Our space gallery is adding a display on observing the Sun. We need a museum model of a space telescope satellite, a solar observatory, that staff can also use in talks.

1. Quantity: one a year.
2. Scale 1:4. The full-size craft has a 1 m main mirror, is 5 m long and 9 m across its solar wings. Keep within 5%.
3. It must show the main telescope with its mirrors, the smaller solar instruments, the fixed antennas, two dish antennas on long thin arms, and two wings of two panels each.
4. The body must look mirror-gold. Nothing that holds its top or walls may show.
5. Staff open and stow the wings, and aim the dishes, by hand. Each must stay where it is put. There is no power at the spot.
6. A 10 N knock at the tip of an open wing must not shift it.
7. The telescope leans 40 degrees from upright, toward a picture of the Sun. Its bearing is set on site.
8. The floor has six M10 anchors on a 388 mm circle.
9. In every setting it must stay inside a railed circle 3.0 m across, and below a lighting track at 2.2 m.
10. Total mass at most 65 kg.
11. It comes in through a 0.8 m door, is put together on site with hand tools, and can be taken apart again.
12. The gallery is indoors, at 15 to 30 °C under its lamps.

The maker is a general exhibit builder. It has machining, sheet and tube work, welding, woodwork, printing in several plastics, vacuum forming and a paint shop, with outside suppliers for casting, moulding, spinning, plating and anodising.

**Design reasoning**

**What 1:4 and a 40 degree lean ask for**

The scale gives a 250 mm mirror, a craft about 1.25 m long and a span of about 2.25 m. The craft weighs roughly 41 kg by estimate, and its centre of mass hangs about 0.22 m in front of the post. That puts 41 × 9.81 × 0.22 = 88 N m on the post head, taken as 90. The wings load their own hinges: about 13 N m at a root and 3 N m at a panel fold. With one model a year, nothing may need its own mould or die.

**Standing on fixed anchors at a free bearing**

1. A foot bolted straight to the anchors could only face where its holes allow. So a ring is anchored first, and the foot drops over it at any heading. Twelve M8 screws in the foot's skirt bear under a 76 degree dovetail in the ring. They centre the foot and draw it down.
2. The skirt is rolled and welded, so it has 3 mm of play a side on the ring. The screws take that up.
3. The post is 60 x 100 x 2.5 steel tube, sawn at 40 degrees, with its long side in the plane of the lean. 90 N m over a section modulus of 21,400 mm³ gives 4 MPa. Strength would allow less, but the tube must also clear the 40 mm spigot inside its top. It stands 60 mm behind the foot's centre, against the overhang.
4. At the head, the spigot takes shear, a dowel sets the heading and four M8 screws on a 110 mm square hold the body. The moment puts about 90 / 0.11 / 2 = 410 N on each of two screws.

**A gold body with no fixings in view**

5. A folded sheet box would carry the wings and telescope through its visible faces, and its corners would need fixings. I use a welded frame of 20 mm steel tube instead and bond 1.2 mm gold-anodised sheet to it. The wing hinges, the telescope and the arms are screwed through the sheet to the steel behind it.
6. Two floor covers come off with the body on its stand. The screws of the telescope and of the wing hinges are reached there.

**An open telescope that carries everything else**

7. The truss is eight-sided, 312 mm over flats, in three bays of 240 mm. Four faces carry instruments and the four between them carry antennas.
8. A truss welded from tube would pull out of true at its many joints. Here four 12 mm laser-cut frames are screwed to eight 25 x 8 mm bars, which set the pitch. Only then are 24 tubular diagonals bonded on pegs, so they lock in a shape that is already right.
9. The same bars are the mounting rails for three of the four boxes, the saddles and the stepped tube. The fourth box and its tubes share a rail of their own.
10. The main mirror sits in a tub sunk into the body, its back 156 mm below the deck. Standing on the deck, it would lose that much distance to the secondary mirror. It is chrome-plated ABS: light, and bright enough for show.
11. Hollow boxes, the lens cluster and the dishes are sintered in PA12, because their sockets and ribs come free in the print. Moulds would serve one model.

**Wings that neither sag nor fall**

12. A plain 6 mm ABS panel pair, 875 mm long, would sag about 80 mm under its own weight even before creep. So each panel lies on a welded frame with two 30 x 20 x 2 mm aluminium spars. At the root, 22 N m over 2 x 1,438 mm³ is 8 MPa.
13. Two pins place each panel and foam tape holds it. Over 15 K the ABS grows about 0.5 mm more than the aluminium along 540 mm. The tape gives, and the pin holes have 0.4 mm a side.
14. Plain hinges with latches would let a wing drop when a latch is missed. I take bought constant-torque hinges, two on each line: 2 x 11 = 22 N m against 13 at the root, and 2 x 5 = 10 N m against 3 at the fold.
15. An open wing rests on rubber buffers. The root hinges' own stop ends the lift at 85 degrees from level, short of the antennas.

**Long arms that slip before they bend**

16. A solid 6 mm steel arm would weigh 0.24 kg and, with its dish, load the pivot with 1.6 N m. A 6 x 1 mm tube in 7075 weighs 48 g. With a 25 g dish the load is 9.81 × (0.048 × 0.565 + 0.025 × 1.12) = 0.54 N m.
17. Brass faces are clamped by an M5 screw and a disc spring. The pivot should hold about 2 N m. The swivel, greased, slips at about 0.9 N m and carries 0.54 × sin 40° = 0.35. The tube yields at about 8.5 N m, so over most of the travel a knock turns a joint first. Against a stop, or with the arm nearly square to the deck, it can bend the tube. That takes only 8.5 / 1.07 = 8 N at the dish, so a stouter tube or an arm that gives way there must be worked out before release.
18. A 4 mm pin in an arc groove ends each travel.

There are no cables, motors or sensors.

**Making one**

- Plates, skins and all rings but the floor ring: laser-cut. Holes that must line up are drilled in jigs, in most welded pieces after the welding.
- Bars and tubes: sawn. Diagonals and antennas are bent in the softer T4 temper.
- Floor ring, boom blocks, swivels and eyes: milled.
- Round fittings, hub and steps: turned.
- Skirt, tub and front band: rolled and seam-welded.
- Panels: routed from ABS sheet.
- Bought: screws, dowels, hinges, buffers, disc springs, tape and spar caps.

**Putting it together, and taking it apart**

1. Anchor the ring, drop the stand over it, set the bearing and tighten the rim screws.
2. Screw the body frame to the head and bond on the deck skin. Dowel and screw collar, base ring and mirror tub to the deck.
3. Build the truss aside: frames and bars, then diagonals bay by bay, then instruments, long tube and spider.
4. Lower the telescope on two 8 mm guide pins. Drive eight M6 screws from below, through the open floor.
5. Bond the walls, fit the wing hinges and close the floor.
6. Screw on the wings, hook in and lock the antennas, then fit the arms.

The welds and bonds are made in the workshop, and only screws are undone for the move to the site. Each wing comes off at four screws, each antenna at two set screws, each arm with its block at four screws, the telescope at its eight, and the body at the four M8 under the head.

**Check against the brief**

| Need | Verdict |
|---|---|
| One a year | Met: no part needs its own mould or die |
| Scale | Met: mirror 250 mm, length 1,225 mm, span about 2.24 m |
| What it shows | Met: telescope with two mirrors, smaller instruments, fixed antennas, two dishes, two wings of two panels |
| Gold body, hidden fixings | Fixings met: top and walls are bonded. The floor's screws are underneath. Mirror look not shown: anodising can dull a polish, so a sample of the sheet must be judged first |
| Wings stay put | Met: 22 against 13 N m, 10 against 3 N m |
| Dishes stay put | To be tested: friction is an estimate |
| 10 N at an open wing tip | Met: the fold slips at (10 − 3) / 0.435 = 16 N, or at 11 N if its hinges are a fifth under their rating |
| 40 degrees, free bearing | Met: the post is cut at 40 degrees, and the foot clamps at any heading |
| Anchors | Met: six M10 on 388 mm |
| Railed circle, track | Met: a dish reaches 1.34 m from the centre and 1.89 m up |
| Mass | To be weighed: estimates run from 48 to 55 kg |
| Door, hand tools | Met: the telescope is about 570 x 490 mm in section, the body 720 x 530 x 304 mm with its fittings |
| 15 to 30 °C | To be tested: bonds and tape under the lamps |

**Weak spots still open**

- If the telescope is let go before its screws are in, it cocks on the guide pins and loads them hard. Two people hold it, but a prop to carry it until then has yet to be drawn.
- A wing must be raised before it is folded. Below about 24 degrees of lift its tip reaches the floor. The left arm must first be swung clear.
- The arms' stops do not keep them off the wings, the deck or the antennas. Staff must swing an arm clear before they lower it. Nothing enforces this or the wings' order: the gallery must be asked whether a card of instructions will do, or else stops must be added.
- A wing is no seat, and relies on the rail.
- The hinges' sizes are typical ones, to be checked against the supplier's drawing before the jigs are made.
- The panels' pin holes leave under 2 mm beneath the cell face, so the drill stop must be set with care.

design.py (build123d, millimetres) builds the pieces and their assembly, and ends with product, the parts list, where each made piece names the folder of its shop programs. Its other words: bodies: what moves as one, the first standing still; joins: how the copies of a body hold; joints: a tree, each at 0 in the pose drawn; stops: copies that meet at the end of a range; order: each copy with the way it comes from, and how far; show: about six seconds of the product at work; stands: false if it is held, hung or bolted down; mounted: what a wall, door or bench holds; yearly: how many are made in a year; spec: the ratings, loads, sizes and flows of such a product. Part 1 of 3:

FILE: design.py
"""Space Solar Telescope: a 1:4 museum model on its stand. It is unpowered: its booms are set, and its wings stowed, by hand.

Craft axes: X along the span, Y up the sloping chord, Z along the telescope.
"""
import math
from collections import namedtuple

from build123d import *


def sin(a):
    return math.sin(math.radians(a))


def cos(a):
    return math.cos(math.radians(a))


def tan(a):
    return math.tan(math.radians(a))


def polar(r, a, z=0):
    return (r * cos(a), r * sin(a), z)


def on_face(angle, out, along, z=0):
    """A point `out` from the axis in the direction `angle`, and `along` to the left of it."""
    return (out * cos(angle) - along * sin(angle), out * sin(angle) + along * cos(angle), z)


# ---------------------------------------------------------------- threads and fits
PITCH = {3: 0.5, 4: 0.7, 5: 0.8, 6: 1.0, 8: 1.25}
CORE = {3: 2.5, 4: 3.3, 5: 4.2, 6: 5.0, 8: 6.8}
CLEAR = {3: 3.4, 3.5: 3.9, 4: 4.5, 5: 5.5, 6: 6.6, 8: 9.0, 10: 11.0}  # ISO 273 medium
SINK = 2.24  # ISO 10642 head, times the thread
PILOT = 2.8  # for ST3.5 tapping screws
POINT = 118
GLUE_GAP, RING_GAP, PRINT_GAP, PRESS, LEAD_IN = 0.3, 0.4, 0.5, 0.02, 0.4
PRINT_WALL = 2.5

# ---------------------------------------------------------------- stand
TILT, CRAFT_HEIGHT, POST_Y = 40, 365, 60
FOOT_D, FOOT_H, SKIRT_LIFT = 450, 31, 1
FOOT_T, SKIRT_T, RING_W, RING_CHAMFER = 6, 6, 12, 2
RING_PLAY = 3  # a side, for the rolled and welded skirt; the rim screws take it up
RING_T, SKIRT_H = FOOT_H - FOOT_T, FOOT_H - FOOT_T - SKIRT_LIFT
RING_R = FOOT_D / 2 - SKIRT_T - RING_PLAY
DOVETAIL, DOVETAIL_Z = 76, (7, 22)  # the rim screws bear under this slope and draw the foot down
RIM_SCREW_Z, RIM_SCREW_L, RIM_ANGLES = 14, 16, [15 + 30 * k for k in range(12)]
ANCHOR_R, ANCHOR_ANGLES, ANCHOR_LUG_D, ANCHOR_LUG_R = 194, [60 * k for k in range(6)], 30, 8  # for the gallery's M10 floor anchors
POST_W, POST_D, POST_R = 60, 100, 5
POST_WALL, HEAD_W, HEAD_L, HEAD_T, HEAD_R, HEAD_BOLTS = 2.5, 140, 150, 8, 10, 110
SPIGOT_D, SPIGOT_L, SPIGOT_UNDER, PASSAGE_D = 40, 22, 4, 20
HEAD_DOWEL_X, DOWEL_D = 55, 6

# ---------------------------------------------------------------- bus
BUS_W, BUS_L, BUS_H = 470, 540, 270
SKIN, TUBE, TUBE_WALL, BEAM_WALL, TUBE_R, VENT_D = 1.2, 20, 1.5, 2, 2, 4
FRAME_W, FRAME_L, FRAME_H = BUS_W - 2 * SKIN, BUS_L - 2 * SKIN, BUS_H - 2 * SKIN
RAIL_X, RAIL_Y = (FRAME_W - TUBE) / 2, (FRAME_L - TUBE) / 2
RAIL_Z = (SKIN + TUBE / 2, BUS_H - SKIN - TUBE / 2)
CROSS_L, UPRIGHT_L = FRAME_W - 2 * TUBE, FRAME_H - 2 * TUBE
RECEIVER_L, RECEIVER_T, RECEIVER_WINDOW, RECEIVER_WINDOW_Y = 226, 8, (76, 56, 15), 70
BEAM_Y = (RECEIVER_L + TUBE) / 2
PLATE_T, DECK_RING_D, DECK_TAB_W = 4, 312, 70
GUSSET, GUSSET_CUT, HINGE_BAR_W, HINGE_BAR_T, HINGE_BAR_SCREW = 70, 20, 20, 3, 12
SKIN_PLAY, DOUBLER_D, DOUBLER_T = 3, 60, 3  # the skins' covered holes are wide, for the frame's welding
COVER_GAP, COVER_SCREW_X, COVER_SCREW_Y = 0.5, (40, 180), RAIL_Y
HELIX_AT, HORN_AT, SENSOR_AT = (-50, 152), (85, 135), (155, 175)  # x and z on the end wall
HELIX_L, HELIX_NOSE, HELIX_D, HELIX_TIP_D, HELIX_POINT_D = 90, 80, 20, 12, 4
HELIX_RIBS, HELIX_RIB_H, HELIX_PITCH, HELIX_GROOVE = 6, 2, 11, 3
HORN_L, HORN_FOOT_D, HORN_FOOT, HORN_NECK_D, HORN_D, HORN_FLARE, HORN_LIP = 28, 11, 3, 9, 16, 10, 2
SENSOR_D, SENSOR_BASE, SENSOR_BAR_D, SENSOR_BAR_L, SENSOR_BAR_Z, SENSOR_TURN = 36, 18, 6, 64, 15, 25

# ---------------------------------------------------------------- truss; z from the deck
COLLAR_D, COLLAR_T, BASE_D, BASE_T, FLANGE_D, FLANGE_T = 360, 20, 346, 10, 336, 4
COLLAR_HOLE_D, COLLAR_HOLE_ANGLES = 5, [22.5 + 45 * k for k in range(8)]
COLLAR_WALL, BASE_WALL, LOBE_W = 10, 12, 18
WELL_D = 269  # the tub's way through collar, base ring and deck
BOLT_R, BOLT_ANGLES, BOLT_HOLE_D = 143.5, [45 * k for k in range(8)], 7  # M6 in ISO 273 coarse holes
# Beside each bolt stands a screw that holds the rings on the deck, a dowel that places them, or a pin that guides the telescope
BESIDE_BOLT, RING_SCREW_ANGLES, RING_DOWEL_ANGLES, GUIDE_PIN_ANGLES = 6, (0, 90, 180, 270), (225, 315), (45, 135)
RING_DOWEL_L, GUIDE_PIN_D, GUIDE_PIN_L, PIN_PLAY = 40, 8, 45, 0.3
TRUSS_Z, BAY, FRAME_T = COLLAR_T + BASE_T + FLANGE_T, 240, 12
FRAME_Z = [TRUSS_Z + BAY * k for k in range(4)]
TRUSS_TOP = FRAME_Z[3] + FRAME_T
BAR_W, BAR_T, BAR_OFF = 25, 8, 46
FLAT = 156  # the octagonal frames, from the axis to a longeron's back
CORNER = BAR_OFF + BAR_W / 2
SLANT = (FLAT + CORNER) * cos(45)
OUTER = FLAT + BAR_T
FRAME_BORE, FRONT_BORE = 266, 284
ROD_D, ROD_OUT, ROD_SPREAD = 6, 141.5, 50
ROD_WALL, ROD_R, ROD_STUB, ROD_GAP = 0.8, 15, 13, 1  # the diagonals are tubes; their cranked ends stand between the frames
PEG_D, PEG_OUT, END_PEG_L, PEG_PLAY = 4, 9, 16, 0.1  # pegs in the frames reach into the diagonals' ends
FRONT_RING_D, FRONT_RING_T = 348, 6
RING_TOP = TRUSS_TOP + FRONT_RING_T
BAND_D, BAND_T, BAND_H, BAND_SCREW_Z, BAND_HOLE_D, BAND_HOLE_Z = 340, 2, 87, 15, 8, 76
CLIP_ANGLES, CLIP_W, CLIP_T, CLIP_BEND, CLIP_FOOT, CLIP_H, CLIP_SCREW = (90, 210, 330), 10, 3, 4, 20, 21, 14
CLIP_R = BAND_D / 2 - BAND_T - 0.1
TUB_D, TUB_HOLE_ANGLE = 266, 112.5
TUB_T, TUB_H, TUB_FLOOR_T = 1.5, 210, 2
TUB_Z = TRUSS_Z - TUB_H
MIRROR_D, MIRROR_T, MIRROR_HOLE, MIRROR_LAND, MIRROR_SAG = 250, 12, 40, 3, 4
SPACER_D, SPACER_L, SPACER_R, SPACER_ANGLES = 16, 20, 80, (30, 150, 270)
HUB_D, HUB_L, HUB_Z, BOSS_D, BOSS_L, BOSS_CUP_D, BOSS_CUP = 48, 150, 700, 32, 28, 24, 4
HUB_BORE, HUB_BORE_L = 25, 90
SECONDARY_D, SECONDARY_T, SECONDARY_STEM = 44, 5, 12
LEG_ANGLES, LEG_T, LEG_TOE_R, LEG_TOE_H, LEG_SCREW_R = (60, 180, 300), 10, 166, 7, 160
LEG_OUTLINE = [(HUB_D / 2, -8), (138, 0), (LEG_TOE_R, 0), (LEG_TOE_R, LEG_TOE_H), (154, LEG_TOE_H), (150, 18), (HUB_D / 2, 74)]
LEG_WINDOW, LEG_WINDOW_R = [(35, 5), (131, 12), (35, 55)], 3

# ---------------------------------------------------------------- instruments; z from the deck
LONG_D, LONG_WALL, LONG_L, LONG_Y, LONG_Z = 95, 1.5, 820, -243, 135
LONG_BORE = LONG_D - 2 * LONG_WALL
PLUG_T, PLUG_R = 10, 8
BARREL_D, BARREL_BORE, BARREL_R, CLUSTER_RECESS = 32, 24, 24, 28
PLUG_STEM, CLUSTER_T, BARREL_L, LENS_D, LENS_RECESS, LENS_SAG = 12, 12, 30, 21, 4, 3
SADDLE_Z, SADDLE_T, STRAP_T = (144, 602), 12, 2
SADDLE_W, SADDLE_BASE, SADDLE_TOP, SADDLE_H, STRAP_R, STRAP_GAP, STRAP_SCREW_X = 136, 12, 76, 46, 2, 1.5, 61
SADDLE_PIN_D, SADDLE_PIN_L, SADDLE_PIN_OUT = 4, 12, 4  # locates the long tube
SADDLE_REACH = -LONG_Y - OUTER
TOP_Y, TOP_BOX_Z, TOP_BOX_H, TOP_BOX_W, TOP_BOX_BACK_W = 214, 38, 350, 170, 120
TOP_BOX_D, TOP_BOX_WAIST, TOP_BOX_SOLE, TOP_BOX_KNEE = 114, 41, 36, 57
TOP_BOX_SCREW_Z, TOP_BOX_SCREW_L = (150, 350), 38  # edgewise through the longerons
TOP_BOX_WINDOW, SOCKET_L, RIB_D, RIB_T, RIB_PILOT_L = (50, 180, 10), 12, 9, 12, 16
TONGUE_W = 2 * BAR_OFF - BAR_W - PRINT_GAP  # a box's ribs stand between two longerons
THIN_WALL, STEP_T, STEP_STEM = 2, 3, 12
STEP_D = (54, 44, 36)
STEP_Z = (TOP_BOX_Z + TOP_BOX_H, 551, 670, 835)
EAR_Z, EAR_T, EAR_R, EAR_RISE, EAR_BASE = (624, 745), 10, 38, 4, 8
TIP_T, TIP_BALL_D, TIP_STEM_D, TIP_RISE = 3, 14, 5, 4
LID_D, LID_T, LID_ARM_W, LID_ARM_L, LID_OPEN = 32, 3, 13, 4, 50
FLANK_X, FLANK_W, FLANK_Z, FLANK_H = 227, 56, 321, 326
FLANK_STRAP_Z, FLANK_STRAP_WALL, BRACKET_T = (321, 468, 598), 5, 8
MID_D, HOOD_D, HOOD_L, HOOD_BORE, HOOD_SOCKET, YOKE_Z = 40, 50, 79, 44, 20, 733
FINDER_X, FINDER_D, FINDER_TOP, FINDER_RING_D, FINDER_STEM_W = 217, 24, 800, 34, 14
FINDER_FOOT_Z, FINDER_BRIDGE_Z, BRIDGE_BAR = 552, 584, 10
RAIL_PIN_D, RAIL_PIN_L, RAIL_PIN_OUT, RAIL_PIN_Y, RAIL_GAP = 4, 12, 5, 8, 0.5  # the flank rail's top is pinned into the front ring
NOSE_T, NOSE_NUB_D, NOSE_NUB = 3, 10, 5
SMALL_BOX_W, SMALL_BOX_D = 78, 64
LOWER_BOX, UPPER_BOX = (273, 125), (462, 98)  # z and height
BOX_FOOT_D, BOX_FOOT_T, SHELF_D, SHELF_HOLE_D, SHELF_HOLE_AT = 14, 12, 16, 4, (27, -10)
BOX_BACK, BOX_VENT_D = 4, 16  # the vents let the printer's powder out

# ---------------------------------------------------------------- braced antennas
ANTENNA_SWING = {45: 0, 135: 0, 225: 14, 315: -14}
ANTENNA_D, ANTENNA_REACH = 8, 437
MAIN_SLOPE, BRACE_SLOPE, STRUT_SLOPE, STRUT_START = 16, 52, 70, 22
ANTENNA_R, PINTLE_L, PINTLE_PLAY, WELD_GAP, SCARF_LAND = 16, 16, 0.3, 0.05, 0.8
HANGER_W, HANGER_H, HANGER_T, HANGER_WINDOW = 34, 61, 8, (14, 16, 2)
CLEAT_BASE, CLEAT_NOSE_W, CLEAT_NOSE_R, CLEAT_L, CLEAT_EYE, CLEAT_SCREW = 6, 15, 4, 26, 16, 11.5
CLEAT_Z = (FRAME_Z[1], FRAME_Z[3] - HANGER_H)
MAIN_KNEE = PINTLE_L + ANTENNA_R * tan((90 - MAIN_SLOPE) / 2)
BRACE_KNEE = PINTLE_L + ANTENNA_R * tan((90 - BRACE_SLOPE) / 2)
KNEE_RISE = CLEAT_Z[1] + MAIN_KNEE - CLEAT_Z[0] - BRACE_KNEE
BRACE_L = KNEE_RISE * cos(MAIN_SLOPE) / sin(BRACE_SLOPE - MAIN_SLOPE)
STRUT_L = (BRACE_L - STRUT_START) * sin(BRACE_SLOPE - MAIN_SLOPE) / sin(STRUT_SLOPE - MAIN_SLOPE)

# ---------------------------------------------------------------- wings
WING_OUT, WING_Z, SPAR_Y, PANEL_PITCH, DROOP = 10, 80, 160, 440, 3
PANEL_GAP, PANEL_L, PANEL_T, PANEL_R = 5, 540, 6, 2
PANEL_W = PANEL_PITCH - PANEL_GAP
CELLS, CELL = (11, 21), (35.5, 23.4)
JOINT_DEPTH = 2
STUD_PILOT, STUD_DEPTH = 2.3, 12  # for an ST2.9 tapping screw
# Each panel lies on a welded frame, which carries the wing's loads; the tape bears only the panel, and lets it grow with the heat
TAPE_L, TAPE_W, TAPE_T = 320, 19, 1
SPAR_W, SPAR_H, SPAR_WALL, SPAR_R, OUTER_SPAR_L, CAP_T, CAP_L = 20, 30, 2, 0.5, 380, 3, 10
FRAME_TOP, FRAME_UNDER = -PANEL_T - TAPE_T, -PANEL_T - TAPE_T - SPAR_H
PANEL_PIN_D, PANEL_PIN_L, PANEL_PIN_OUT, PANEL_PIN_X, PANEL_PIN_HOLE = 4, 8, 3.3, 42.5, (4.8, 2.8)  # two pins place a panel on its frame
# Bought constant-torque hinges, two on each line. A wing weighs 13 N m about its root, an outer panel 3 N m about its hinge
Hinge = namedtuple("Hinge", "torque width reach leaf knuckle pin height hole_x hole_y")  # reach and holes from the pin; height: the pin over the seat
ROOT_HINGE = Hinge(11, 70, 32, 6, 15, 8, 8, 21, 24)
FOLD_HINGE = Hinge(5, 65, 27.5, 4.5, 12, 6, 6.5, 19, 24)
KNUCKLE_PLAY, FOLD_HINGE_Y = 0.1, 112
ROOT_LIFT = 85  # the root hinges' own stop, which keeps a raised wing off the antennas
BRACKET_H, BRACKET_D, BRACKET_TOP, BRACKET_SCREW_Z = 50, 15, -12, (-20, -36)  # the root brackets, z from the root pin
BUFFER_D, BUFFER_TIP_D, BUFFER_H, ROOT_BUFFER_Z, FOLD_BUFFER_X = 20, 16.8, 13, -50, 80  # rubber stops for the open and the folded wing
ROOT_BAR_T, ROOT_BAR_H, HEEL_H, HEEL_W = 8, 20, 69, 30
ROOT_PIN = (BRACKET_D + ROOT_HINGE.height - WING_OUT, 0, FRAME_TOP - ROOT_HINGE.height)
FOLD_PIN = (PANEL_PITCH, 0, FRAME_UNDER - FOLD_HINGE.height)
ROOT_BAR_X = ROOT_PIN[0] + ROOT_HINGE.height
INNER_SPAR_X, CROSS_BAR_L = ROOT_BAR_X + ROOT_BAR_T, 2 * SPAR_Y - SPAR_W
INNER_SPAR_L = PANEL_PITCH - CAP_T - INNER_SPAR_X
ROOT_X, ROOT_Z = BUS_W / 2 + WING_OUT + ROOT_PIN[0], WING_Z + ROOT_PIN[2]
PLACARD_W, PLACARD_H, PLACARD_T, PLACARD_R, PLACARD_X, PLACARD_EDGE = 288, 105, 2, 1, 244, 4

# ---------------------------------------------------------------- dish booms
BLOCK_AT, BLOCK_W, BLOCK_T, BLOCK_R, BLOCK_SCREW = (190, 222), 48, 14, 5, 17
SWIVEL_D, SWIVEL_T, CHEEK_W, CHEEK_IN, CHEEK_T, CHEEK_R, CHEEK_H, PIVOT_H = 38, 6, 22, 8, 8, 1.5, 32, 22
EYE_D, EYE_T, EYE_L, SHANK_W, SHANK_R = 24, 12, 50, 12, 6
STOP_D, STOP_L, STOP_OUT, STOP_PLAY, STOP_DEPTH, SWIVEL_STOP_R, PIVOT_STOP_R = 4, 8, 3, 0.3, 4, 12, 7.5
PIVOT_BORE = 5.3  # ISO 273 fine, on the M5 clamp screws
Disc = namedtuple("Disc", "d bore t free fitted grams")  # DIN 2093 disc springs; drawn as flat rings
PIVOT_DISC = Disc(15, 5.2, 0.7, 1.25, 0.85, 0.9)  # 800 N as fitted
SWIVEL_DISC = Disc(12, 5.2, 0.5, 0.9, 0.6, 0.4)  # 350 N as fitted; the swivel's faces are greased and slip at 0.9 N m (2.6 if dry)
SWIVEL_RANGE, PIVOT_RANGE = (-90, 90), (-20, 85)
BOOM_D, BOOM_L, DISH_D = 6, 1090, 104
BOOM_WALL, BOOM_SOCKET, DISH_WALL, DISH_BOSS_D, DISH_BOSS_L = 1, 30, 1.5, 11, 18
BOOM_POSE = {"right": (-87, 20), "left": (-16, -13)}  # swivel from straight outward, and rise


# ================================================================ features that several pieces share
Drilling = namedtuple("Drilling", "at along d depth tap thread sink ream", defaults=(0, 0, 0, 0))
UP, DOWN = (0, 0, 1), (0, 0, -1)
ON_FLOOR = (Align.CENTER, Align.CENTER, Align.MIN)


def through(at, along, d, wall, sink=0):
    return Drilling(at, along, d, wall + 0.5, sink=sink)


def countersunk(at, along, size, wall):
    return through(at, along, CLEAR[size], wall, sink=SINK * size)


def tapped(at, along, size, thread):
    return Drilling(at, along, CORE[size], thread + 3 * PITCH[size], size, thread, sink=size + LEAD_IN if thread > 2 * size else 0)


def tapped_through(at, along, size, wall):
    return tapped(at, along, size, wall + 2 * PITCH[size])


def reamed(at, along, d, depth):
    return Drilling(at, along, round(d - 0.2, 1), depth, sink=round(d + 2 * LEAD_IN, 1), ream=d)


def socket(at, along, d, depth):
    return Drilling(at, along, d, depth, sink=d + 2 * LEAD_IN)


def drill(holes):
    """Drills the holes in the part that is being built."""
    for h in holes:
        mouth = Plane(h.at, z_dir=h.along)
        with Locations(mouth):
            Cylinder((h.ream or h.d) / 2, h.depth, align=ON_FLOOR, mode=Mode.SUBTRACT)
            if h.tap:
                Cylinder(h.tap / 2, h.thread, align=ON_FLOOR, mode=Mode.SUBTRACT)
            if h.sink:
                Cone(h.sink / 2, 0, h.sink / 2, align=ON_FLOOR, mode=Mode.SUBTRACT)
        with Locations(mouth.offset(h.depth)):
            Cone(h.d / 2, 0, h.d / 2 / tan(POINT / 2), align=ON_FLOOR, mode=Mode.SUBTRACT)


def outline(points):
    """A closed sketch outline through the points, whichever way round they run."""
    area = sum(a[0] * b[1] - a[1] * b[0] for a, b in zip(points, [*points[1:], points[0]]))
    return [tuple(p[:2]) for p in (points if area > 0 else points[::-1])]


def corners(sketch, points):
    return [v for v in sketch.vertices() if any(math.dist((v.X, v.Y), p[:2]) < 0.01 for p in points)]


def turned(profile):
    """A round piece from its half section, (radius, z) points."""
    with BuildPart() as piece:
        with BuildSketch(Plane.XZ):
            Polygon(*outline(profile), align=None)
        revolve(axis=Axis.Z)
    return piece.part


def round_tube(d, wall, length, holes=()):
    with BuildPart() as tube:
        with BuildSketch():
            Circle(d / 2)
            Circle(d / 2 - wall, mode=Mode.SUBTRACT)
        extrude(amount=length)
        drill(holes)
    return tube.part


def box_tube(w, h, wall, r, length, holes=()):
    """A length of rectangular tube along X, about its middle."""
    with BuildPart() as tube:
        with BuildSketch(Plane.YZ):
            RectangleRounded(w, h, r)
            if r > wall:
                RectangleRounded(w - 2 * wall, h - 2 * wall, r - wall, mode=Mode.SUBTRACT)
            else:
                Rectangle(w - 2 * wall, h - 2 * wall, mode=Mode.SUBTRACT)
        extrude(amount=length / 2, both=True)
        drill(holes)
    return tube.part


def square_tube(wall, length, holes=()):
    return box_tube(TUBE, TUBE, wall, TUBE_R, length, holes)


def rolled_shell(d, wall, height, holes=()):
    """Sheet rolled to a ring; holes are (angle, z, diameter)."""
    return round_tube(d, wall, height, [Drilling(polar(d / 2, a, z), polar(-1, a), size, 2 * wall) for a, z, size in holes])


def bent_rod(d, r, points, wall=0):
    """A rod, or with a wall a tube, bent in the XZ plane through the corner points."""
    with BuildPart() as rod:
        with BuildLine(Plane.XZ) as path:
            FilletPolyline(*points, radius=r)
        with BuildSketch(Plane(path.line @ 0, z_dir=path.line % 0)):
            Circle(d / 2)
            if wall:
                Circle(d / 2 - wall, mode=Mode.SUBTRACT)
        sweep(path=path.line)
        if not wall:
            chamfer([edge for face in rod.faces().filter_by(GeomType.PLANE) for edge in face.edges()], LEAD_IN)
    return rod.part


# ================================================================ stand
FLOOR_RING_HOLES = [countersunk(polar(ANCHOR_R, a, RING_T), DOWN, 10, RING_T) for a in ANCHOR_ANGLES]
SKIRT_HOLES = [tapped_through(polar(FOOT_D / 2, a, RIM_SCREW_Z - SKIRT_LIFT), polar(-1, a), 8, SKIRT_T) for a in RIM_ANGLES]
HEAD_BOLT_AT = [(x * HEAD_BOLTS / 2, y * HEAD_BOLTS / 2) for x in (-1, 1) for y in (-1, 1)]
HEAD_PLATE_HOLES = [reamed((HEAD_DOWEL_X, 0, HEAD_T), DOWN, DOWEL_D - PRESS, HEAD_T + 2)]
POST_L = CRAFT_HEIGHT - FOOT_H - (HEAD_T - SKIN) / cos(TILT)
SPIGOT_PROFILE = [(PASSAGE_D / 2, 0), (SPIGOT_D / 2, 0), (SPIGOT_D / 2, SPIGOT_L - 1), (SPIGOT_D / 2 - 1, SPIGOT_L), (PASSAGE_D / 2, SPIGOT_L)]


def dovetail_radius(z):
    return RING_R - (DOVETAIL_Z[1] - z) / tan(DOVETAIL)


def make_floor_ring():
    """Anchored to the floor; the foot drops over it at any heading, and is clamped to it by the rim screws."""
    with BuildPart() as ring:
        with BuildSketch() as sketch:
            Circle(RING_R)
            Circle(RING_R - RING_W, mode=Mode.SUBTRACT)
            with PolarLocations(ANCHOR_R, len(ANCHOR_ANGLES)):
                Circle(ANCHOR_LUG_D / 2)
            fillet(sketch.face().inner_wires()[0].vertices(), ANCHOR_LUG_R)
        extrude(amount=RING_T)
        chamfer(ring.faces().sort_by(Axis.Z)[-1].outer_wire().edges(), RING_CHAMFER)
        with BuildSketch(Plane.XZ):
            low, high = DOVETAIL_Z
            Polygon((dovetail_radius(low), low), (RING_R + 1, low), (RING_R + 1, high), (RING_R, high), align=None)
        revolve(axis=Axis.Z, mode=Mode.SUBTRACT)
        drill(FLOOR_RING_HOLES)
    return ring.part


def make_foot_plate():
    with BuildPart() as plate:
        with BuildSketch():
            Circle(FOOT_D / 2)
            with Locations((0, POST_Y)):
                Circle(PASSAGE_D / 2, mode=Mode.SUBTRACT)  # vents the post
        extrude(amount=FOOT_T)
    return plate.part


def make_foot_skirt():
    return round_tube(FOOT_D, SKIRT_T, SKIRT_H, SKIRT_HOLES)


def make_post():
    with BuildPart() as post:
        with BuildSketch():
            RectangleRounded(POST_W, POST_D, POST_R)
            RectangleRounded(POST_W - 2 * POST_WALL, POST_D - 2 * POST_WALL, POST_R - POST_WALL, mode=Mode.SUBTRACT)
        extrude(amount=POST_L + POST_D)
        split(bisect_by=Plane((0, 0, POST_L), z_dir=(0, -sin(TILT), cos(TILT))), keep=Keep.BOTTOM)
    return post.part


def make_head_plate():
    with BuildPart() as plate:
        with BuildSketch():
            RectangleRounded(HEAD_W, HEAD_L, HEAD_R)
            Circle((SPIGOT_D + GLUE_GAP) / 2, mode=Mode.SUBTRACT)
            with Locations(*HEAD_BOLT_AT):
                Circle(CLEAR[8] / 2, mode=Mode.SUBTRACT)
        extrude(amount=HEAD_T)
        drill(HEAD_PLATE_HOLES)
    return plate.part


def make_spigot():
    return turned(SPIGOT_PROFILE)


# ================================================================ bus
VENT = [through((0, 0, TUBE / 2), DOWN, VENT_D, BEAM_WALL)]
LOWER_END_RAIL_HOLES = VENT + [through((s * x, 0, -TUBE / 2), UP, PILOT, TUBE_WALL) for x in COVER_SCREW_X for s in (-1, 1)]
RECEIVER_HOLES = [tapped_through((x, y, RECEIVER_T), DOWN, 8, RECEIVER_T) for x, y in HEAD_BOLT_AT]
HINGE_BAR_HOLES = [through((HINGE_BAR_SCREW, 0, ROOT_Z + z - BUS_H / 2), (0, 1, 0), CLEAR[5], HINGE_BAR_T) for z in BRACKET_SCREW_Z]
BLOCK_SCREW_AT = [(x * BLOCK_SCREW, y * BLOCK_SCREW) for x in (-1, 1) for y in (-1, 1)]
GUSSET_CORNER = (RAIL_X - TUBE / 2 - BLOCK_AT[0], RAIL_Y - TUBE / 2 - BLOCK_AT[1])
GUSSET_HOLES = [tapped_through((x, y, PLATE_T), DOWN, 4, PLATE_T) for x, y in BLOCK_SCREW_AT]
BOLT_AT = [polar(BOLT_R, a)[:2] for a in BOLT_ANGLES]
RING_SCREW_AT, RING_DOWEL_AT, GUIDE_PIN_AT = [[polar(BOLT_R, a + BESIDE_BOLT)[:2] for a in angles] for angles in (RING_SCREW_ANGLES, RING_DOWEL_ANGLES, GUIDE_PIN_ANGLES)]


def plain_holes(points, d, t):
    return [through((x, y, t), DOWN, d, t) for x, y in points]


def pin_holes(points, d, t):
    return [socket((x, y, t), DOWN, d + PIN_PLAY, t + 0.5) for x, y in points]


DECK_RING_HOLES = plain_holes(BOLT_AT, BOLT_HOLE_D, PLATE_T) + pin_holes(RING_DOWEL_AT, DOWEL_D, PLATE_T) + [tapped_through((x, y, PLATE_T), DOWN, 4, PLATE_T) for x, y in RING_SCREW_AT]


def make_side_rail():
    return square_tube(TUBE_WALL, FRAME_L)


def make_upper_end_rail():
    return square_tube(TUBE_WALL, CROSS_L, VENT)


def make_lower_end_rail():
    return square_tube(TUBE_WALL, CROSS_L, LOWER_END_RAIL_HOLES)


def make_corner_post():
    return square_tube(TUBE_WALL, UPRIGHT_L, VENT)


def make_floor_beam():
    return square_tube(BEAM_WALL, CROSS_L, VENT)


def make_receiver():
    with BuildPart() as plate:
        with BuildSketch():
            Rectangle(HEAD_W, RECEIVER_L)
            Circle(SPIGOT_D / 2 + GLUE_GAP, mode=Mode.SUBTRACT)
            with Locations((HEAD_DOWEL_X, 0)):
                SlotOverall(DOWEL_D + 4, DOWEL_D + 2 * GLUE_GAP, mode=Mode.SUBTRACT)
            with Locations((0, RECEIVER_WINDOW_Y), (0, -RECEIVER_WINDOW_Y)):
                RectangleRounded(*RECEIVER_WINDOW, mode=Mode.SUBTRACT)
        extrude(amount=RECEIVER_T)
        drill(RECEIVER_HOLES)
    return plate.part


def make_deck_ring():
    with BuildPart() as ring:
        with BuildSketch():
            Circle(DECK_RING_D / 2)
            Rectangle(CROSS_L, DECK_TAB_W)
            Rectangle(DECK_TAB_W, FRAME_L - 2 * TUBE)
            Circle(WELL_D / 2, mode=Mode.SUBTRACT)
        extrude(amount=PLATE_T)
        drill(DECK_RING_HOLES)
    return ring.part


def make_hinge_bar():
    """An equal angle between the side rails; it takes a root bracket's moment."""
    with BuildPart() as bar:
        with BuildSketch():
            Rectangle(HINGE_BAR_W, HINGE_BAR_T, align=Align.MIN)
            Rectangle(HINGE_BAR_T, HINGE_BAR_W, align=Align.MIN)
        extrude(amount=UPRIGHT_L / 2, both=True)
        drill(HINGE_BAR_HOLES)
    return bar.part


def make_gusset():
    x, y = GUSSET_CORNER
    with BuildPart() as gusset:
        with BuildSketch() as sketch:
            with Locations((x, y)):
                Rectangle(GUSSET, GUSSET, align=Align.MAX)
            chamfer(corners(sketch, [(x - GUSSET, y - GUSSET)]), GUSSET_CUT)
        extrude(amount=PLATE_T)
        drill(GUSSET_HOLES)
    return gusset.part


def make_deck_skin():
    with BuildPart() as skin:
        with BuildSketch():
            Rectangle(BUS_W, BUS_L)
            Circle(WELL_D / 2, mode=Mode.SUBTRACT)
            with Locations(*BOLT_AT, *RING_DOWEL_AT):
                Circle((6 + SKIN_PLAY) / 2, mode=Mode.SUBTRACT)
            with Locations(*RING_SCREW_AT, *[(s * BLOCK_AT[0] + x, BLOCK_AT[1] + y) for s in (-1, 1) for x, y in BLOCK_SCREW_AT]):
                Circle((4 + SKIN_PLAY) / 2, mode=Mode.SUBTRACT)
        extrude(amount=SKIN)
    return skin.part


def wall_skin(width, holes, d=CLEAR[4]):
    """A polished wall of the bus, standing on y = 0, its outside at +Z."""
    with BuildPart() as skin:
        with BuildSketch():
            Rectangle(width, BUS_H - SKIN, align=(Align.CENTER, Align.MIN))
            with Locations(*holes):
                Circle(d / 2, mode=Mode.SUBTRACT)
        extrude(amount=SKIN)
    return skin.part


def make_side_skin():
    return wall_skin(FRAME_L, [(s * SPAR_Y, ROOT_Z + z) for s in (-1, 1) for z in BRACKET_SCREW_Z], 5 + SKIN_PLAY)


def make_front_skin():
    return wall_skin(BUS_W, [HELIX_AT, HORN_AT, SENSOR_AT])


def make_rear_skin():
    return wall_skin(BUS_W, [HELIX_AT])


def make_doubler():
    """Bonded behind a wall, it spreads a knock on the fitting outside."""
    return round_tube(DOUBLER_D, (DOUBLER_D - CLEAR[4]) / 2, DOUBLER_T)


def make_floor_cover():
    """One half of the floor: it comes off with the bus on its stand."""
    with BuildPart() as cover:
        with BuildSketch():
            with Locations((COVER_GAP, 0)):
                Rectangle(FRAME_W / 2 - 2 * COVER_GAP, FRAME_L - 2 * COVER_GAP, align=(Align.MIN, Align.CENTER))
            RectangleRounded(HEAD_W + 4 * COVER_GAP, HEAD_L + 4 * COVER_GAP, HEAD_R + 2 * COVER_GAP, mode=Mode.SUBTRACT)
            with Locations(*[(x, s * COVER_SCREW_Y) for x in COVER_SCREW_X for s in (-1, 1)]):
                Circle(CLEAR[4] / 2, mode=Mode.SUBTRACT)
        extrude(amount=SKIN)
    return cover.part


FITTING_HOLE = [tapped((0, 0, 0), UP, 4, 10)]
HELIX_GROOVE_Z = [HELIX_PITCH * (k + 1) for k in range(HELIX_RIBS)]
HORN_PROFILE = [(0, 0), (HORN_FOOT_D / 2, 0), (HORN_FOOT_D / 2, HORN_FOOT), (HORN_NECK_D / 2, HORN_FOOT + HORN_LIP), (HORN_NECK_D / 2, HORN_L - HORN_FLARE - HORN_LIP),
                (HORN_D / 2, HORN_L - HORN_LIP), (HORN_D / 2, HORN_L), (0, HORN_L)]
SENSOR_BAR_HOLE = [through((SENSOR_D / 2, 0, SENSOR_BAR_Z), (-1, 0, 0), SENSOR_BAR_D + 0.1, SENSOR_D)]


def helix_radius(z):
    return (HELIX_D + (HELIX_TIP_D - HELIX_D) * z / HELIX_NOSE) / 2


def make_helix_antenna():
    with BuildPart() as antenna:
        with BuildSketch(Plane.XZ):
            Polygon((0, 0), (HELIX_D / 2, 0), (HELIX_TIP_D / 2, HELIX_NOSE), (HELIX_POINT_D / 2, HELIX_L), (0, HELIX_L), align=None)
            with Locations(*[(helix_radius(z) - HELIX_RIB_H, z) for z in HELIX_GROOVE_Z]):
                Rectangle(HELIX_D, HELIX_GROOVE, align=Align.MIN, mode=Mode.SUBTRACT)
        revolve(axis=Axis.Z)
        drill(FITTING_HOLE)
    return antenna.part


def make_horn():
    with BuildPart() as horn:
        add(turned(HORN_PROFILE))
        drill(FITTING_HOLE)
    return horn.part


SENSOR_HOLE = [tapped((0, 0, 0), UP, 4, 7.5)]


def make_earth_sensor():
    with BuildPart() as sensor:
        with BuildSketch(Plane.XZ):
            with BuildLine():
                Polyline((0, SENSOR_BASE + SENSOR_D / 2), (0, 0), (SENSOR_D / 2, 0), (SENSOR_D / 2, SENSOR_BASE))
                CenterArc((0, SENSOR_BASE), SENSOR_D / 2, 0, 90)
            make_face()
        revolve(axis=Axis.Z)
        drill(SENSOR_HOLE + SENSOR_BAR_HOLE)
    return sensor.part


def make_sensor_bar():
    with BuildPart() as bar:
        Cylinder(SENSOR_BAR_D / 2, SENSOR_BAR_L)
    return bar.part


# ================================================================ truss
def ring_holes(t):
    """The holes that base ring and tub flange have alike."""
    return plain_holes(BOLT_AT, BOLT_HOLE_D, t) + pin_holes(RING_DOWEL_AT, DOWEL_D, t) + plain_holes(GUIDE_PIN_AT, CLEAR[GUIDE_PIN_D], t)


COLLAR_HOLES = (plain_holes(BOLT_AT, BOLT_HOLE_D, COLLAR_T) + plain_holes(RING_SCREW_AT, CLEAR[5], COLLAR_T) + pin_holes(GUIDE_PIN_AT, GUIDE_PIN_D, COLLAR_T)
                + [reamed((x, y, COLLAR_T), DOWN, DOWEL_D - PRESS, COLLAR_T + 2) for x, y in RING_DOWEL_AT]
                + [through(polar(COLLAR_D / 2, a, COLLAR_T / 2), polar(-1, a), COLLAR_HOLE_D, COLLAR_WALL) for a in COLLAR_HOLE_ANGLES])
BASE_RING_HOLES = ring_holes(BASE_T) + plain_holes(RING_SCREW_AT, CLEAR[5], BASE_T)
TUB_FLANGE_HOLES = ring_holes(FLANGE_T) + [countersunk((x, y, FLANGE_T), DOWN, 4, FLANGE_T) for x, y in RING_SCREW_AT]
TUB_HOLES = [(TUB_HOLE_ANGLE, COLLAR_T / 2 - TUB_Z, COLLAR_HOLE_D)]


def lobed_ring(d, wall, t, holes):
    """A rim with a lobe inside it for each bolt and its neighbour."""
    out, pitch = BOLT_R * cos(BESIDE_BOLT / 2), 2 * BOLT_R * sin(BESIDE_BOLT / 2)
    with BuildPart() as ring:
        with BuildSketch():
            Circle(d / 2)
            Circle(d / 2 - wall, mode=Mode.SUBTRACT)
            with PolarLocations(out, len(BOLT_ANGLES), start_angle=BESIDE_BOLT / 2):
                SlotCenterToCenter(pitch, LOBE_W, rotation=90)
                Rectangle(d / 2 - wall / 2 - out, pitch + LOBE_W, align=(Align.MIN, Align.CENTER))
        extrude(amount=t)
        drill(holes)
    return ring.part


def make_collar():
    return lobed_ring(COLLAR_D, COLLAR_WALL, COLLAR_T, COLLAR_HOLES)


def make_base_ring():
    return lobed_ring(BASE_D, BASE_WALL, BASE_T, BASE_RING_HOLES)


def make_tub_flange():
    return round_tube(FLANGE_D, (FLANGE_D - TUB_D - RING_GAP) / 2, FLANGE_T, TUB_FLANGE_HOLES)


def make_tub_floor():
    with BuildPart() as floor:
        with BuildSketch():
            Circle(TUB_D / 2)
            Circle(PASSAGE_D / 2, mode=Mode.SUBTRACT)
            with Locations(*[polar(SPACER_R, a) for a in SPACER_ANGLES]):
                Circle(CLEAR[5] / 2, mode=Mode.SUBTRACT)
        extrude(amount=TUB_FLOOR_T)
    return floor.part


def rod_side(face, level):
    """The diagonals zigzag up each of the eight faces, neighbours against each other."""
    return (-1) ** (face + level)


def edge_holes(angle, out, offsets, size, thread):
    return [tapped(on_face(angle, out, v, FRAME_T / 2), polar(-1, angle), size, thread) for v in offsets]


def peg_at(face, level, z):
    return on_face(45 * face, ROD_OUT, rod_side(face, level) * ROD_SPREAD, z)


def frame_holes(level):
    """The bottom frame's pegs stand in blind holes; the others go in from above, through the frame."""
    holes = [socket(peg_at(k, level, FRAME_T), DOWN, PEG_D + PEG_PLAY, FRAME_T + 1 if level else END_PEG_L - PEG_OUT) for k in range(8)]
    for a in (0, 90, 180, 270):
        holes += edge_holes(a, FLAT, (-BAR_OFF, BAR_OFF), 4, 9)
    return holes


HANGER_SCREW_AT = [on_face(a, SLANT - HANGER_T / 2, s * CLEAT_SCREW)[:2] for a in ANTENNA_SWING for s in (-1, 1)]
BOTTOM_FRAME_HOLES = frame_holes(0) + [tapped_through((x, y, 0), UP, 6, FRAME_T) for x, y in BOLT_AT] + [reamed((x, y, 0), UP, GUIDE_PIN_D - PRESS, FRAME_T + 2) for x, y in GUIDE_PIN_AT]
LOWER_FRAME_HOLES = frame_holes(1) + edge_holes(180, FLAT, (0,), 4, 9) + [h for a in ANTENNA_SWING for h in edge_holes(a, SLANT, (-CLEAT_SCREW, CLEAT_SCREW), 3, 8)]
UPPER_FRAME_HOLES = frame_holes(2)
TOP_FRAME_HOLES = frame_holes(3) + [through((x, y, FRAME_T), DOWN, CLEAR[3], FRAME_T) for x, y in HANGER_SCREW_AT]


def truss_frame(bore, holes):
    with BuildPart() as frame:
        with BuildSketch() as sketch:
            Rectangle(2 * FLAT, 2 * FLAT)
            chamfer(sketch.vertices(), FLAT - CORNER)
            Circle(bore / 2, mode=Mode.SUBTRACT)
        extrude(amount=FRAME_T)
        drill(holes)
    return frame.part


def make_bottom_frame():
    return truss_frame(FRAME_BORE, BOTTOM_FRAME_HOLES)


def make_lower_frame():
    return truss_frame(FRAME_BORE, LOWER_FRAME_HOLES)


def make_upper_frame():
    return truss_frame(FRAME_BORE, UPPER_FRAME_HOLES)


def make_top_frame():
    return truss_frame(FRONT_BORE, TOP_FRAME_HOLES)


ROD_H = BAY - FRAME_T - ROD_GAP
DIAGONAL_PATH = [(0, 0), (0, ROD_STUB), (2 * ROD_SPREAD, ROD_H - ROD_STUB), (2 * ROD_SPREAD, ROD_H)]


def make_diagonal():
    return bent_rod(ROD_D, ROD_R, DIAGONAL_PATH, ROD_WALL)


INWARD = (-1, 0, 0)
FRAME_SCREW_Z = [z + FRAME_T / 2 for z in FRAME_Z]
FLANK_SCREW_Z = [z + BRACKET_T / 2 for z in (*FLANK_STRAP_Z, FINDER_FOOT_Z, FINDER_BRIDGE_Z, YOKE_Z)]
SMALL_BOX_SCREW_Z = [z + height - BOX_FOOT_T / 2 for z, height in (LOWER_BOX, UPPER_BOX)]
LONGERON_SPAN, FLANK_RAIL_SPAN = (TRUSS_Z, TRUSS_TOP), (FRAME_Z[1], TRUSS_TOP - RAIL_GAP)


def bar_holes(sunk, plain=(), threaded=()):
    return ([countersunk((BAR_T, 0, z), INWARD, 4, BAR_T) for z in sunk] + [through((BAR_T, 0, z), INWARD, CLEAR[4], BAR_T) for z in plain]
            + [tapped_through((BAR_T, 0, z), INWARD, 4, BAR_T) for z in threaded])


LONGERON_HOLES = bar_holes(FRAME_SCREW_Z)
SIDE_LONGERON_HOLES = bar_holes(FRAME_SCREW_Z, threaded=SMALL_BOX_SCREW_Z)
SADDLE_LONGERON_HOLES = bar_holes(FRAME_SCREW_Z, threaded=[z + SADDLE_T / 2 for z in SADDLE_Z])
BOX_LONGERON_HOLES = bar_holes(FRAME_SCREW_Z, threaded=[z + EAR_T / 2 for z in EAR_Z]) + [through((BAR_T / 2, BAR_W / 2, z), (0, -1, 0), CLEAR[3.5], BAR_W) for z in TOP_BOX_SCREW_Z]
RAIL_PIN_HOLES = [reamed((BAR_T / 2, s * RAIL_PIN_Y, FLANK_RAIL_SPAN[1]), DOWN, RAIL_PIN_D - PRESS, RAIL_PIN_L - RAIL_PIN_OUT + 1) for s in (-1, 1)]
FLANK_RAIL_HOLES = bar_holes(FRAME_SCREW_Z[1:2], FLANK_SCREW_Z) + RAIL_PIN_HOLES


def flat_bar(span, holes):
    """A flat bar along Z, its back at x = 0; those of the truss stand at their height above the deck."""
    with BuildPart() as bar:
        with BuildSketch(Plane.XY.offset(span[0])):
            Rectangle(BAR_T, BAR_W, align=(Align.MIN, Align.CENTER))
        extrude(amount=span[1] - span[0])
        drill(holes)
    return bar.part


def make_longeron():
    return flat_bar(LONGERON_SPAN, LONGERON_HOLES)


def make_side_longeron():
    return flat_bar(LONGERON_SPAN, SIDE_LONGERON_HOLES)


def make_saddle_longeron():
    return flat_bar(LONGERON_SPAN, SADDLE_LONGERON_HOLES)


def make_box_longeron():
    return flat_bar(LONGERON_SPAN, BOX_LONGERON_HOLES)


def make_flank_rail():
    return flat_bar(FLANK_RAIL_SPAN, FLANK_RAIL_HOLES)


FRONT_RING_HOLES = [countersunk((x, y, FRONT_RING_T), DOWN, 3, FRONT_RING_T) for x, y in HANGER_SCREW_AT] + [
    tapped_through(polar(r, a, FRONT_RING_T), DOWN, 3, FRONT_RING_T) for r, angles in ((LEG_SCREW_R, LEG_ANGLES), (CLIP_R - CLIP_SCREW, CLIP_ANGLES)) for a in angles] + [
    socket((-FLAT - BAR_T / 2, s * RAIL_PIN_Y, 0), UP, RAIL_PIN_D + PIN_PLAY, FRONT_RING_T + 0.5) for s in (-1, 1)]
BAND_HOLES = [(a, BAND_SCREW_Z, CLEAR[3]) for a in CLIP_ANGLES] + [(90, BAND_HOLE_Z, BAND_HOLE_D)]
CLIP_HOLES = [through((-CLIP_SCREW, 0, CLIP_T), DOWN, CLEAR[3], CLIP_T), tapped_through((0, 0, BAND_SCREW_Z), INWARD, 3, CLIP_T)]


def make_front_ring():
    with BuildPart() as ring:
        with BuildSketch():
            Circle(FRONT_RING_D / 2)
            Circle(FRONT_BORE / 2, mode=Mode.SUBTRACT)
        extrude(amount=FRONT_RING_T)
        drill(FRONT_RING_HOLES)
    return ring.part


def make_front_band():
    return rolled_shell(BAND_D, BAND_T, BAND_H, BAND_HOLES)


def make_band_clip():
    with BuildPart() as clip:
        with BuildSketch(Plane.XZ) as sketch:
            Polygon((-CLIP_FOOT, 0), (0, 0), (0, CLIP_H), (-CLIP_T, CLIP_H), (-CLIP_T, CLIP_T), (-CLIP_FOOT, CLIP_T), align=None)
            fillet(corners(sketch, [(0, 0)]), CLIP_BEND + CLIP_T)
            fillet(corners(sketch, [(-CLIP_T, CLIP_T)]), CLIP_BEND)
        extrude(amount=CLIP_W / 2, both=True)
        drill(CLIP_HOLES)
    return clip.part


def make_mirror_tub():
    return rolled_shell(TUB_D, TUB_T, TUB_H, TUB_HOLES)


MIRROR_RIM = MIRROR_D / 2 - MIRROR_LAND
MIRROR_CURVE = (MIRROR_RIM**2 + MIRROR_SAG**2) / (2 * MIRROR_SAG)
MIRROR_INNER_Z = MIRROR_T - MIRROR_SAG + MIRROR_CURVE - math.sqrt(MIRROR_CURVE**2 - (MIRROR_HOLE / 2) ** 2)


def make_primary_mirror():
    with BuildPart() as mirror_:
        with BuildSketch(Plane.XZ):
            with BuildLine():
                Polyline((MIRROR_HOLE / 2, MIRROR_INNER_Z), (MIRROR_HOLE / 2, 0), (MIRROR_D / 2, 0), (MIRROR_D / 2, MIRROR_T), (MIRROR_RIM, MIRROR_T))
                RadiusArc((MIRROR_RIM, MIRROR_T), (MIRROR_HOLE / 2, MIRROR_INNER_Z), MIRROR_CURVE)
            make_face()
        revolve(axis=Axis.Z)
    return mirror_.part


SPACER_HOLE = [tapped((0, 0, 0), UP, 5, 12)]


def make_mirror_spacer():
    with BuildPart() as spacer:
        Cylinder(SPACER_D / 2, SPACER_L, align=ON_FLOOR)
        drill(SPACER_HOLE)
    return spacer.part


HUB_TOP = HUB_L + BOSS_L
HUB_PROFILE = [(0, 0), (HUB_D / 2, 0), (HUB_D / 2, HUB_L - 1), (HUB_D / 2 - 1, HUB_L), (BOSS_D / 2, HUB_L), (BOSS_D / 2, HUB_TOP - 1), (BOSS_D / 2 - 1, HUB_TOP),
               (BOSS_CUP_D / 2, HUB_TOP), (BOSS_CUP_D / 2, HUB_TOP - BOSS_CUP), (0, HUB_TOP - BOSS_CUP)]
HUB_HOLE = [Drilling((0, 0, 0), UP, HUB_BORE, HUB_BORE_L)]
SECONDARY_PROFILE = [(0, -SECONDARY_T), (SECONDARY_D / 2 - 1, -SECONDARY_T), (SECONDARY_D / 2, 1 - SECONDARY_T), (SECONDARY_D / 2, 0), ((HUB_BORE - GLUE_GAP) / 2, 0),
                     ((HUB_BORE - GLUE_GAP) / 2, SECONDARY_STEM - 1), ((HUB_BORE - GLUE_GAP) / 2 - 1, SECONDARY_STEM), (0, SECONDARY_STEM)]
LEG_HOLES = [through((LEG_SCREW_R, LEG_TOE_H, LEG_T / 2), (0, -1, 0), CLEAR[3], LEG_TOE_H)]


def make_spider_hub():
    with BuildPart() as hub:
        add(turned(HUB_PROFILE))
        drill(HUB_HOLE)
    return hub.part


def make_secondary_mirror():
    return turned(SECONDARY_PROFILE)


def make_spider_leg():
    with BuildPart() as leg:
        with BuildSketch() as sketch:
            Polygon(*LEG_OUTLINE, align=None)
            Polygon(*LEG_WINDOW, align=None, mode=Mode.SUBTRACT)
            fillet(corners(sketch, LEG_WINDOW), LEG_WINDOW_R)
        extrude(amount=LEG_T)
        drill(LEG_HOLES)
    return leg.part


# ================================================================ long tube
SADDLE_HOLES = [h for s in (-1, 1) for h in (
    countersunk((s * BAR_OFF, SADDLE_BASE, SADDLE_T / 2), (0, -1, 0), 4, SADDLE_BASE), tapped_through((s * STRAP_SCREW_X, SADDLE_BASE, SADDLE_T / 2), (0, -1, 0), 4, SADDLE_BASE))]
CRADLE = SADDLE_REACH - LONG_D / 2
SADDLE_PIN_HOLE = [reamed((0, CRADLE + LEAD_IN, SADDLE_T / 2), (0, -1, 0), SADDLE_PIN_D - PRESS, SADDLE_PIN_L - 1)]
LONG_TUBE_HOLES = [through((0, LONG_D / 2, z + SADDLE_T / 2 - LONG_Z), (0, -1, 0), SADDLE_PIN_D + 0.5, LONG_WALL) for z in SADDLE_Z]
STRAP_FOOT = SADDLE_BASE + STRAP_GAP
STRAP_HOLES = [through((s * STRAP_SCREW_X, STRAP_FOOT + STRAP_T, SADDLE_T / 2), (0, -1, 0), CLEAR[4], STRAP_T) for s in (-1, 1)]
PLUG_STEM_R = (LONG_BORE - GLUE_GAP) / 2


def make_long_tube():
    return round_tube(LONG_D, LONG_WALL, LONG_L, LONG_TUBE_HOLES)

def make_tube_plug():
    with BuildPart() as plug:
        with BuildSketch(Plane.XZ) as sketch:
            Polygon((0, -PLUG_T), (LONG_D / 2, -PLUG_T), (LONG_D / 2, 0), (PLUG_STEM_R, 0), (PLUG_STEM_R, PLUG_STEM - 1), (PLUG_STEM_R - 1, PLUG_STEM), (0, PLUG_STEM), align=None)
            fillet(corners(sketch, [(LONG_D / 2, -PLUG_T)]), PLUG_R)
        revolve(axis=Axis.Z)
    return plug.part


def make_lens_cluster():
    """Four dummy objectives, each a domed face in a hollow barrel."""
    r, top = BARREL_BORE / 2, CLUSTER_T + BARREL_L
    seat = top - LENS_RECESS
    with BuildPart() as barrel:
        with BuildSketch(Plane.XZ):
            with BuildLine():
                Polyline((LENS_D / 2, seat), (r, seat), (r, top), (BARREL_D / 2, top), (BARREL_D / 2, CLUSTER_T), (r, CLUSTER_T), (r, seat - PRINT_WALL), (0, seat - PRINT_WALL), (0, seat + LENS_SAG))
                TangentArc((0, seat + LENS_SAG), (LENS_D / 2, seat), tangent=(1, 0))
            make_face()
        revolve(axis=Axis.Z)
    with BuildPart() as cluster:
        Cylinder((LONG_BORE - RING_GAP) / 2, CLUSTER_T, align=ON_FLOOR)
        Cylinder(LONG_BORE / 2 - 2 * PRINT_WALL, CLUSTER_T - PRINT_WALL, align=ON_FLOOR, mode=Mode.SUBTRACT)
        with PolarLocations(BARREL_R, 4, start_angle=45):
            Cylinder(r, CLUSTER_T, align=ON_FLOOR, mode=Mode.SUBTRACT)
            add(barrel.part)
    return cluster.part


def make_saddle():
    with BuildPart() as saddle:
        with BuildSketch():
            Rectangle(SADDLE_W, SADDLE_BASE, align=(Align.CENTER, Align.MIN))
            Rectangle(SADDLE_TOP, SADDLE_H, align=(Align.CENTER, Align.MIN))
            with Locations((0, SADDLE_REACH)):
                Circle(LONG_D / 2, mode=Mode.SUBTRACT)
        extrude(amount=SADDLE_T)
        drill(SADDLE_HOLES + SADDLE_PIN_HOLE)
    return saddle.part


def make_tube_strap():
    """Its feet stand clear of the saddle, so that the screws draw it down on the tube."""
    inner, outer = LONG_D / 2, LONG_D / 2 + STRAP_T
    with BuildPart() as strap:
        with BuildSketch() as sketch:
            with Locations((0, STRAP_FOOT)):
                Rectangle(SADDLE_W, STRAP_T, align=(Align.CENTER, Align.MIN))
                Rectangle(2 * outer, SADDLE_REACH - STRAP_FOOT, align=(Align.CENTER, Align.MIN))
            with Locations((0, SADDLE_REACH)):
                Circle(outer)
                Circle(inner, mode=Mode.SUBTRACT)
            Rectangle(2 * inner, SADDLE_REACH, align=(Align.CENTER, Align.MIN), mode=Mode.SUBTRACT)
            fillet(corners(sketch, [(s * outer, STRAP_FOOT + STRAP_T) for s in (-1, 1)]), STRAP_R)
            fillet(corners(sketch, [(s * inner, STRAP_FOOT) for s in (-1, 1)]), STRAP_R + STRAP_T)
        extrude(amount=SADDLE_T)
        drill(STRAP_HOLES)
    return strap.part


# ================================================================ stepped tube and its box; y from the longerons' faces
TOP_REACH = TOP_Y - OUTER
EAR_HOLES = [through((s * BAR_OFF, EAR_BASE, EAR_T / 2), (0, -1, 0), CLEAR[4], EAR_BASE) for s in (-1, 1)]
STEP_TUBE_Z = [(STEP_Z[0] - SOCKET_L, STEP_Z[1] - STEP_T), (STEP_Z[1] - STEP_T - STEP_STEM, STEP_Z[2] - STEP_T), (STEP_Z[2] - STEP_T - STEP_STEM, STEP_Z[3])]


def top_box_body(inset):
    """The large box's shape, drawn in by `inset` all round."""
    half, back = TOP_BOX_W / 2 - inset, TOP_BOX_BACK_W / 2 - inset
    side = [(inset, inset), (TOP_BOX_SOLE, inset), (TOP_BOX_D - inset, TOP_BOX_KNEE + inset), (TOP_BOX_D - inset, TOP_BOX_H - inset), (inset, TOP_BOX_H - inset)]
    with BuildPart() as body:
        with BuildSketch():
            Polygon((-back, inset), (back, inset), (half, TOP_BOX_WAIST), (half, TOP_BOX_D), (-half, TOP_BOX_D), (-half, TOP_BOX_WAIST), align=None)
        extrude(amount=TOP_BOX_H)
        with BuildSketch(Plane.YZ):
            Polygon(*side, align=None)
        extrude(amount=TOP_BOX_W, both=True, mode=Mode.INTERSECT)
    return body.part


def make_large_box():
    shell, room = top_box_body(0), top_box_body(PRINT_WALL)
    ribs = [z - TOP_BOX_Z for z in TOP_BOX_SCREW_Z]
    with BuildPart() as box:
        add(shell)
        add(room, mode=Mode.SUBTRACT)
        with Locations((0, TOP_REACH, TOP_BOX_H - SOCKET_L - PRINT_WALL)):
            Cylinder(STEP_D[0] / 2 + PRINT_WALL, SOCKET_L, align=ON_FLOOR)
            Cylinder(STEP_D[0] / 2 - 2 * THIN_WALL, SOCKET_L, align=ON_FLOOR, mode=Mode.SUBTRACT)
        with Locations((0, TOP_REACH, TOP_BOX_H - SOCKET_L)):
            Cylinder((STEP_D[0] + PRINT_GAP) / 2, SOCKET_L, align=ON_FLOOR, mode=Mode.SUBTRACT)
        with BuildSketch(Plane.XZ):
            with Locations((0, TOP_BOX_WINDOW[1] / 2 + TOP_BOX_KNEE)):
                RectangleRounded(*TOP_BOX_WINDOW)
        extrude(amount=-PRINT_WALL, mode=Mode.SUBTRACT)
        with Locations(*[(0, -RIB_D, z) for z in ribs]):
            Box(TONGUE_W, RIB_D + PRINT_WALL, RIB_T, align=(Align.CENTER, Align.MIN, Align.CENTER))
        with Locations(*[Plane((s * TONGUE_W / 2, -BAR_T / 2, z), z_dir=(-s, 0, 0)) for s in (-1, 1) for z in ribs]):
            Cylinder(PILOT / 2, RIB_PILOT_L, align=ON_FLOOR, mode=Mode.SUBTRACT)
    return box.part


def step_tube(k):
    return round_tube(STEP_D[k], THIN_WALL, STEP_TUBE_Z[k][1] - STEP_TUBE_Z[k][0])


def make_rear_tube():
    return step_tube(0)


def make_middle_tube():
    return step_tube(1)


def make_front_tube():
    return step_tube(2)


def step_profile(k):
    """The ring that takes one tube down to the next; z = 0 on the wider tube's end."""
    bore, stem, rim = (STEP_D[k + 1] + GLUE_GAP) / 2, (STEP_D[k] - GLUE_GAP) / 2 - THIN_WALL, STEP_D[k] / 2
    return [(bore, -STEP_STEM), (stem - 0.5, -STEP_STEM), (stem, 0.5 - STEP_STEM), (stem, 0), (rim, 0), (rim, STEP_T - 1), (rim - 1, STEP_T), (bore, STEP_T)]


def make_rear_step():
    return turned(step_profile(0))


def make_front_step():
    return turned(step_profile(1))


def ear(bore):
    with BuildPart() as plate:
        with BuildSketch():
            Rectangle(2 * CORNER, EAR_BASE, align=(Align.CENTER, Align.MIN))
            Rectangle(2 * EAR_R, TOP_REACH + EAR_RISE, align=(Align.CENTER, Align.MIN))
            with Locations((0, TOP_REACH + EAR_RISE)):
                Circle(EAR_R)
            with Locations((0, TOP_REACH)):
                Circle((bore + PRINT_GAP) / 2, mode=Mode.SUBTRACT)
        extrude(amount=EAR_T)
        drill(EAR_HOLES)
    return plate.part


def make_rear_ear():
    return ear(STEP_D[1])


def make_front_ear():
    return ear(STEP_D[2])


def make_occulter():
    """The stepped tube's tip: a ball on a stem, and a lid that stands open."""
    rim, stem = STEP_D[2] / 2, (STEP_D[2] - PRINT_GAP) / 2 - THIN_WALL
    with BuildPart() as tip:
        Cylinder(rim, TIP_T, align=ON_FLOOR)
        with Locations((0, 0, -STEP_STEM)):
            Cylinder(stem, STEP_STEM, align=ON_FLOOR)
        with Locations((0, 0, PRINT_WALL - STEP_STEM)):
            Cylinder(stem - PRINT_WALL, STEP_STEM + TIP_T, align=ON_FLOOR, mode=Mode.SUBTRACT)
            Cylinder(TIP_STEM_D / 2, STEP_STEM - PRINT_WALL + TIP_RISE, align=ON_FLOOR)
        with Locations((0, 0, TIP_RISE)):
            Sphere(TIP_BALL_D / 2)
        hinge = (0, rim - TIP_T, TIP_T + LID_T / 2)
        with Locations(Plane(hinge, z_dir=(1, 0, 0))):
            Cylinder(TIP_T, TIP_BALL_D)
        with BuildSketch(Plane(hinge, x_dir=(1, 0, 0), z_dir=(0, sin(LID_OPEN), cos(LID_OPEN)))):
            Rectangle(LID_ARM_W, LID_D / 2, align=(Align.CENTER, Align.MAX))
            with Locations((0, -LID_D / 2 - LID_ARM_L)):
                Circle(LID_D / 2)
        extrude(amount=LID_T / 2, both=True)
    return tip.part
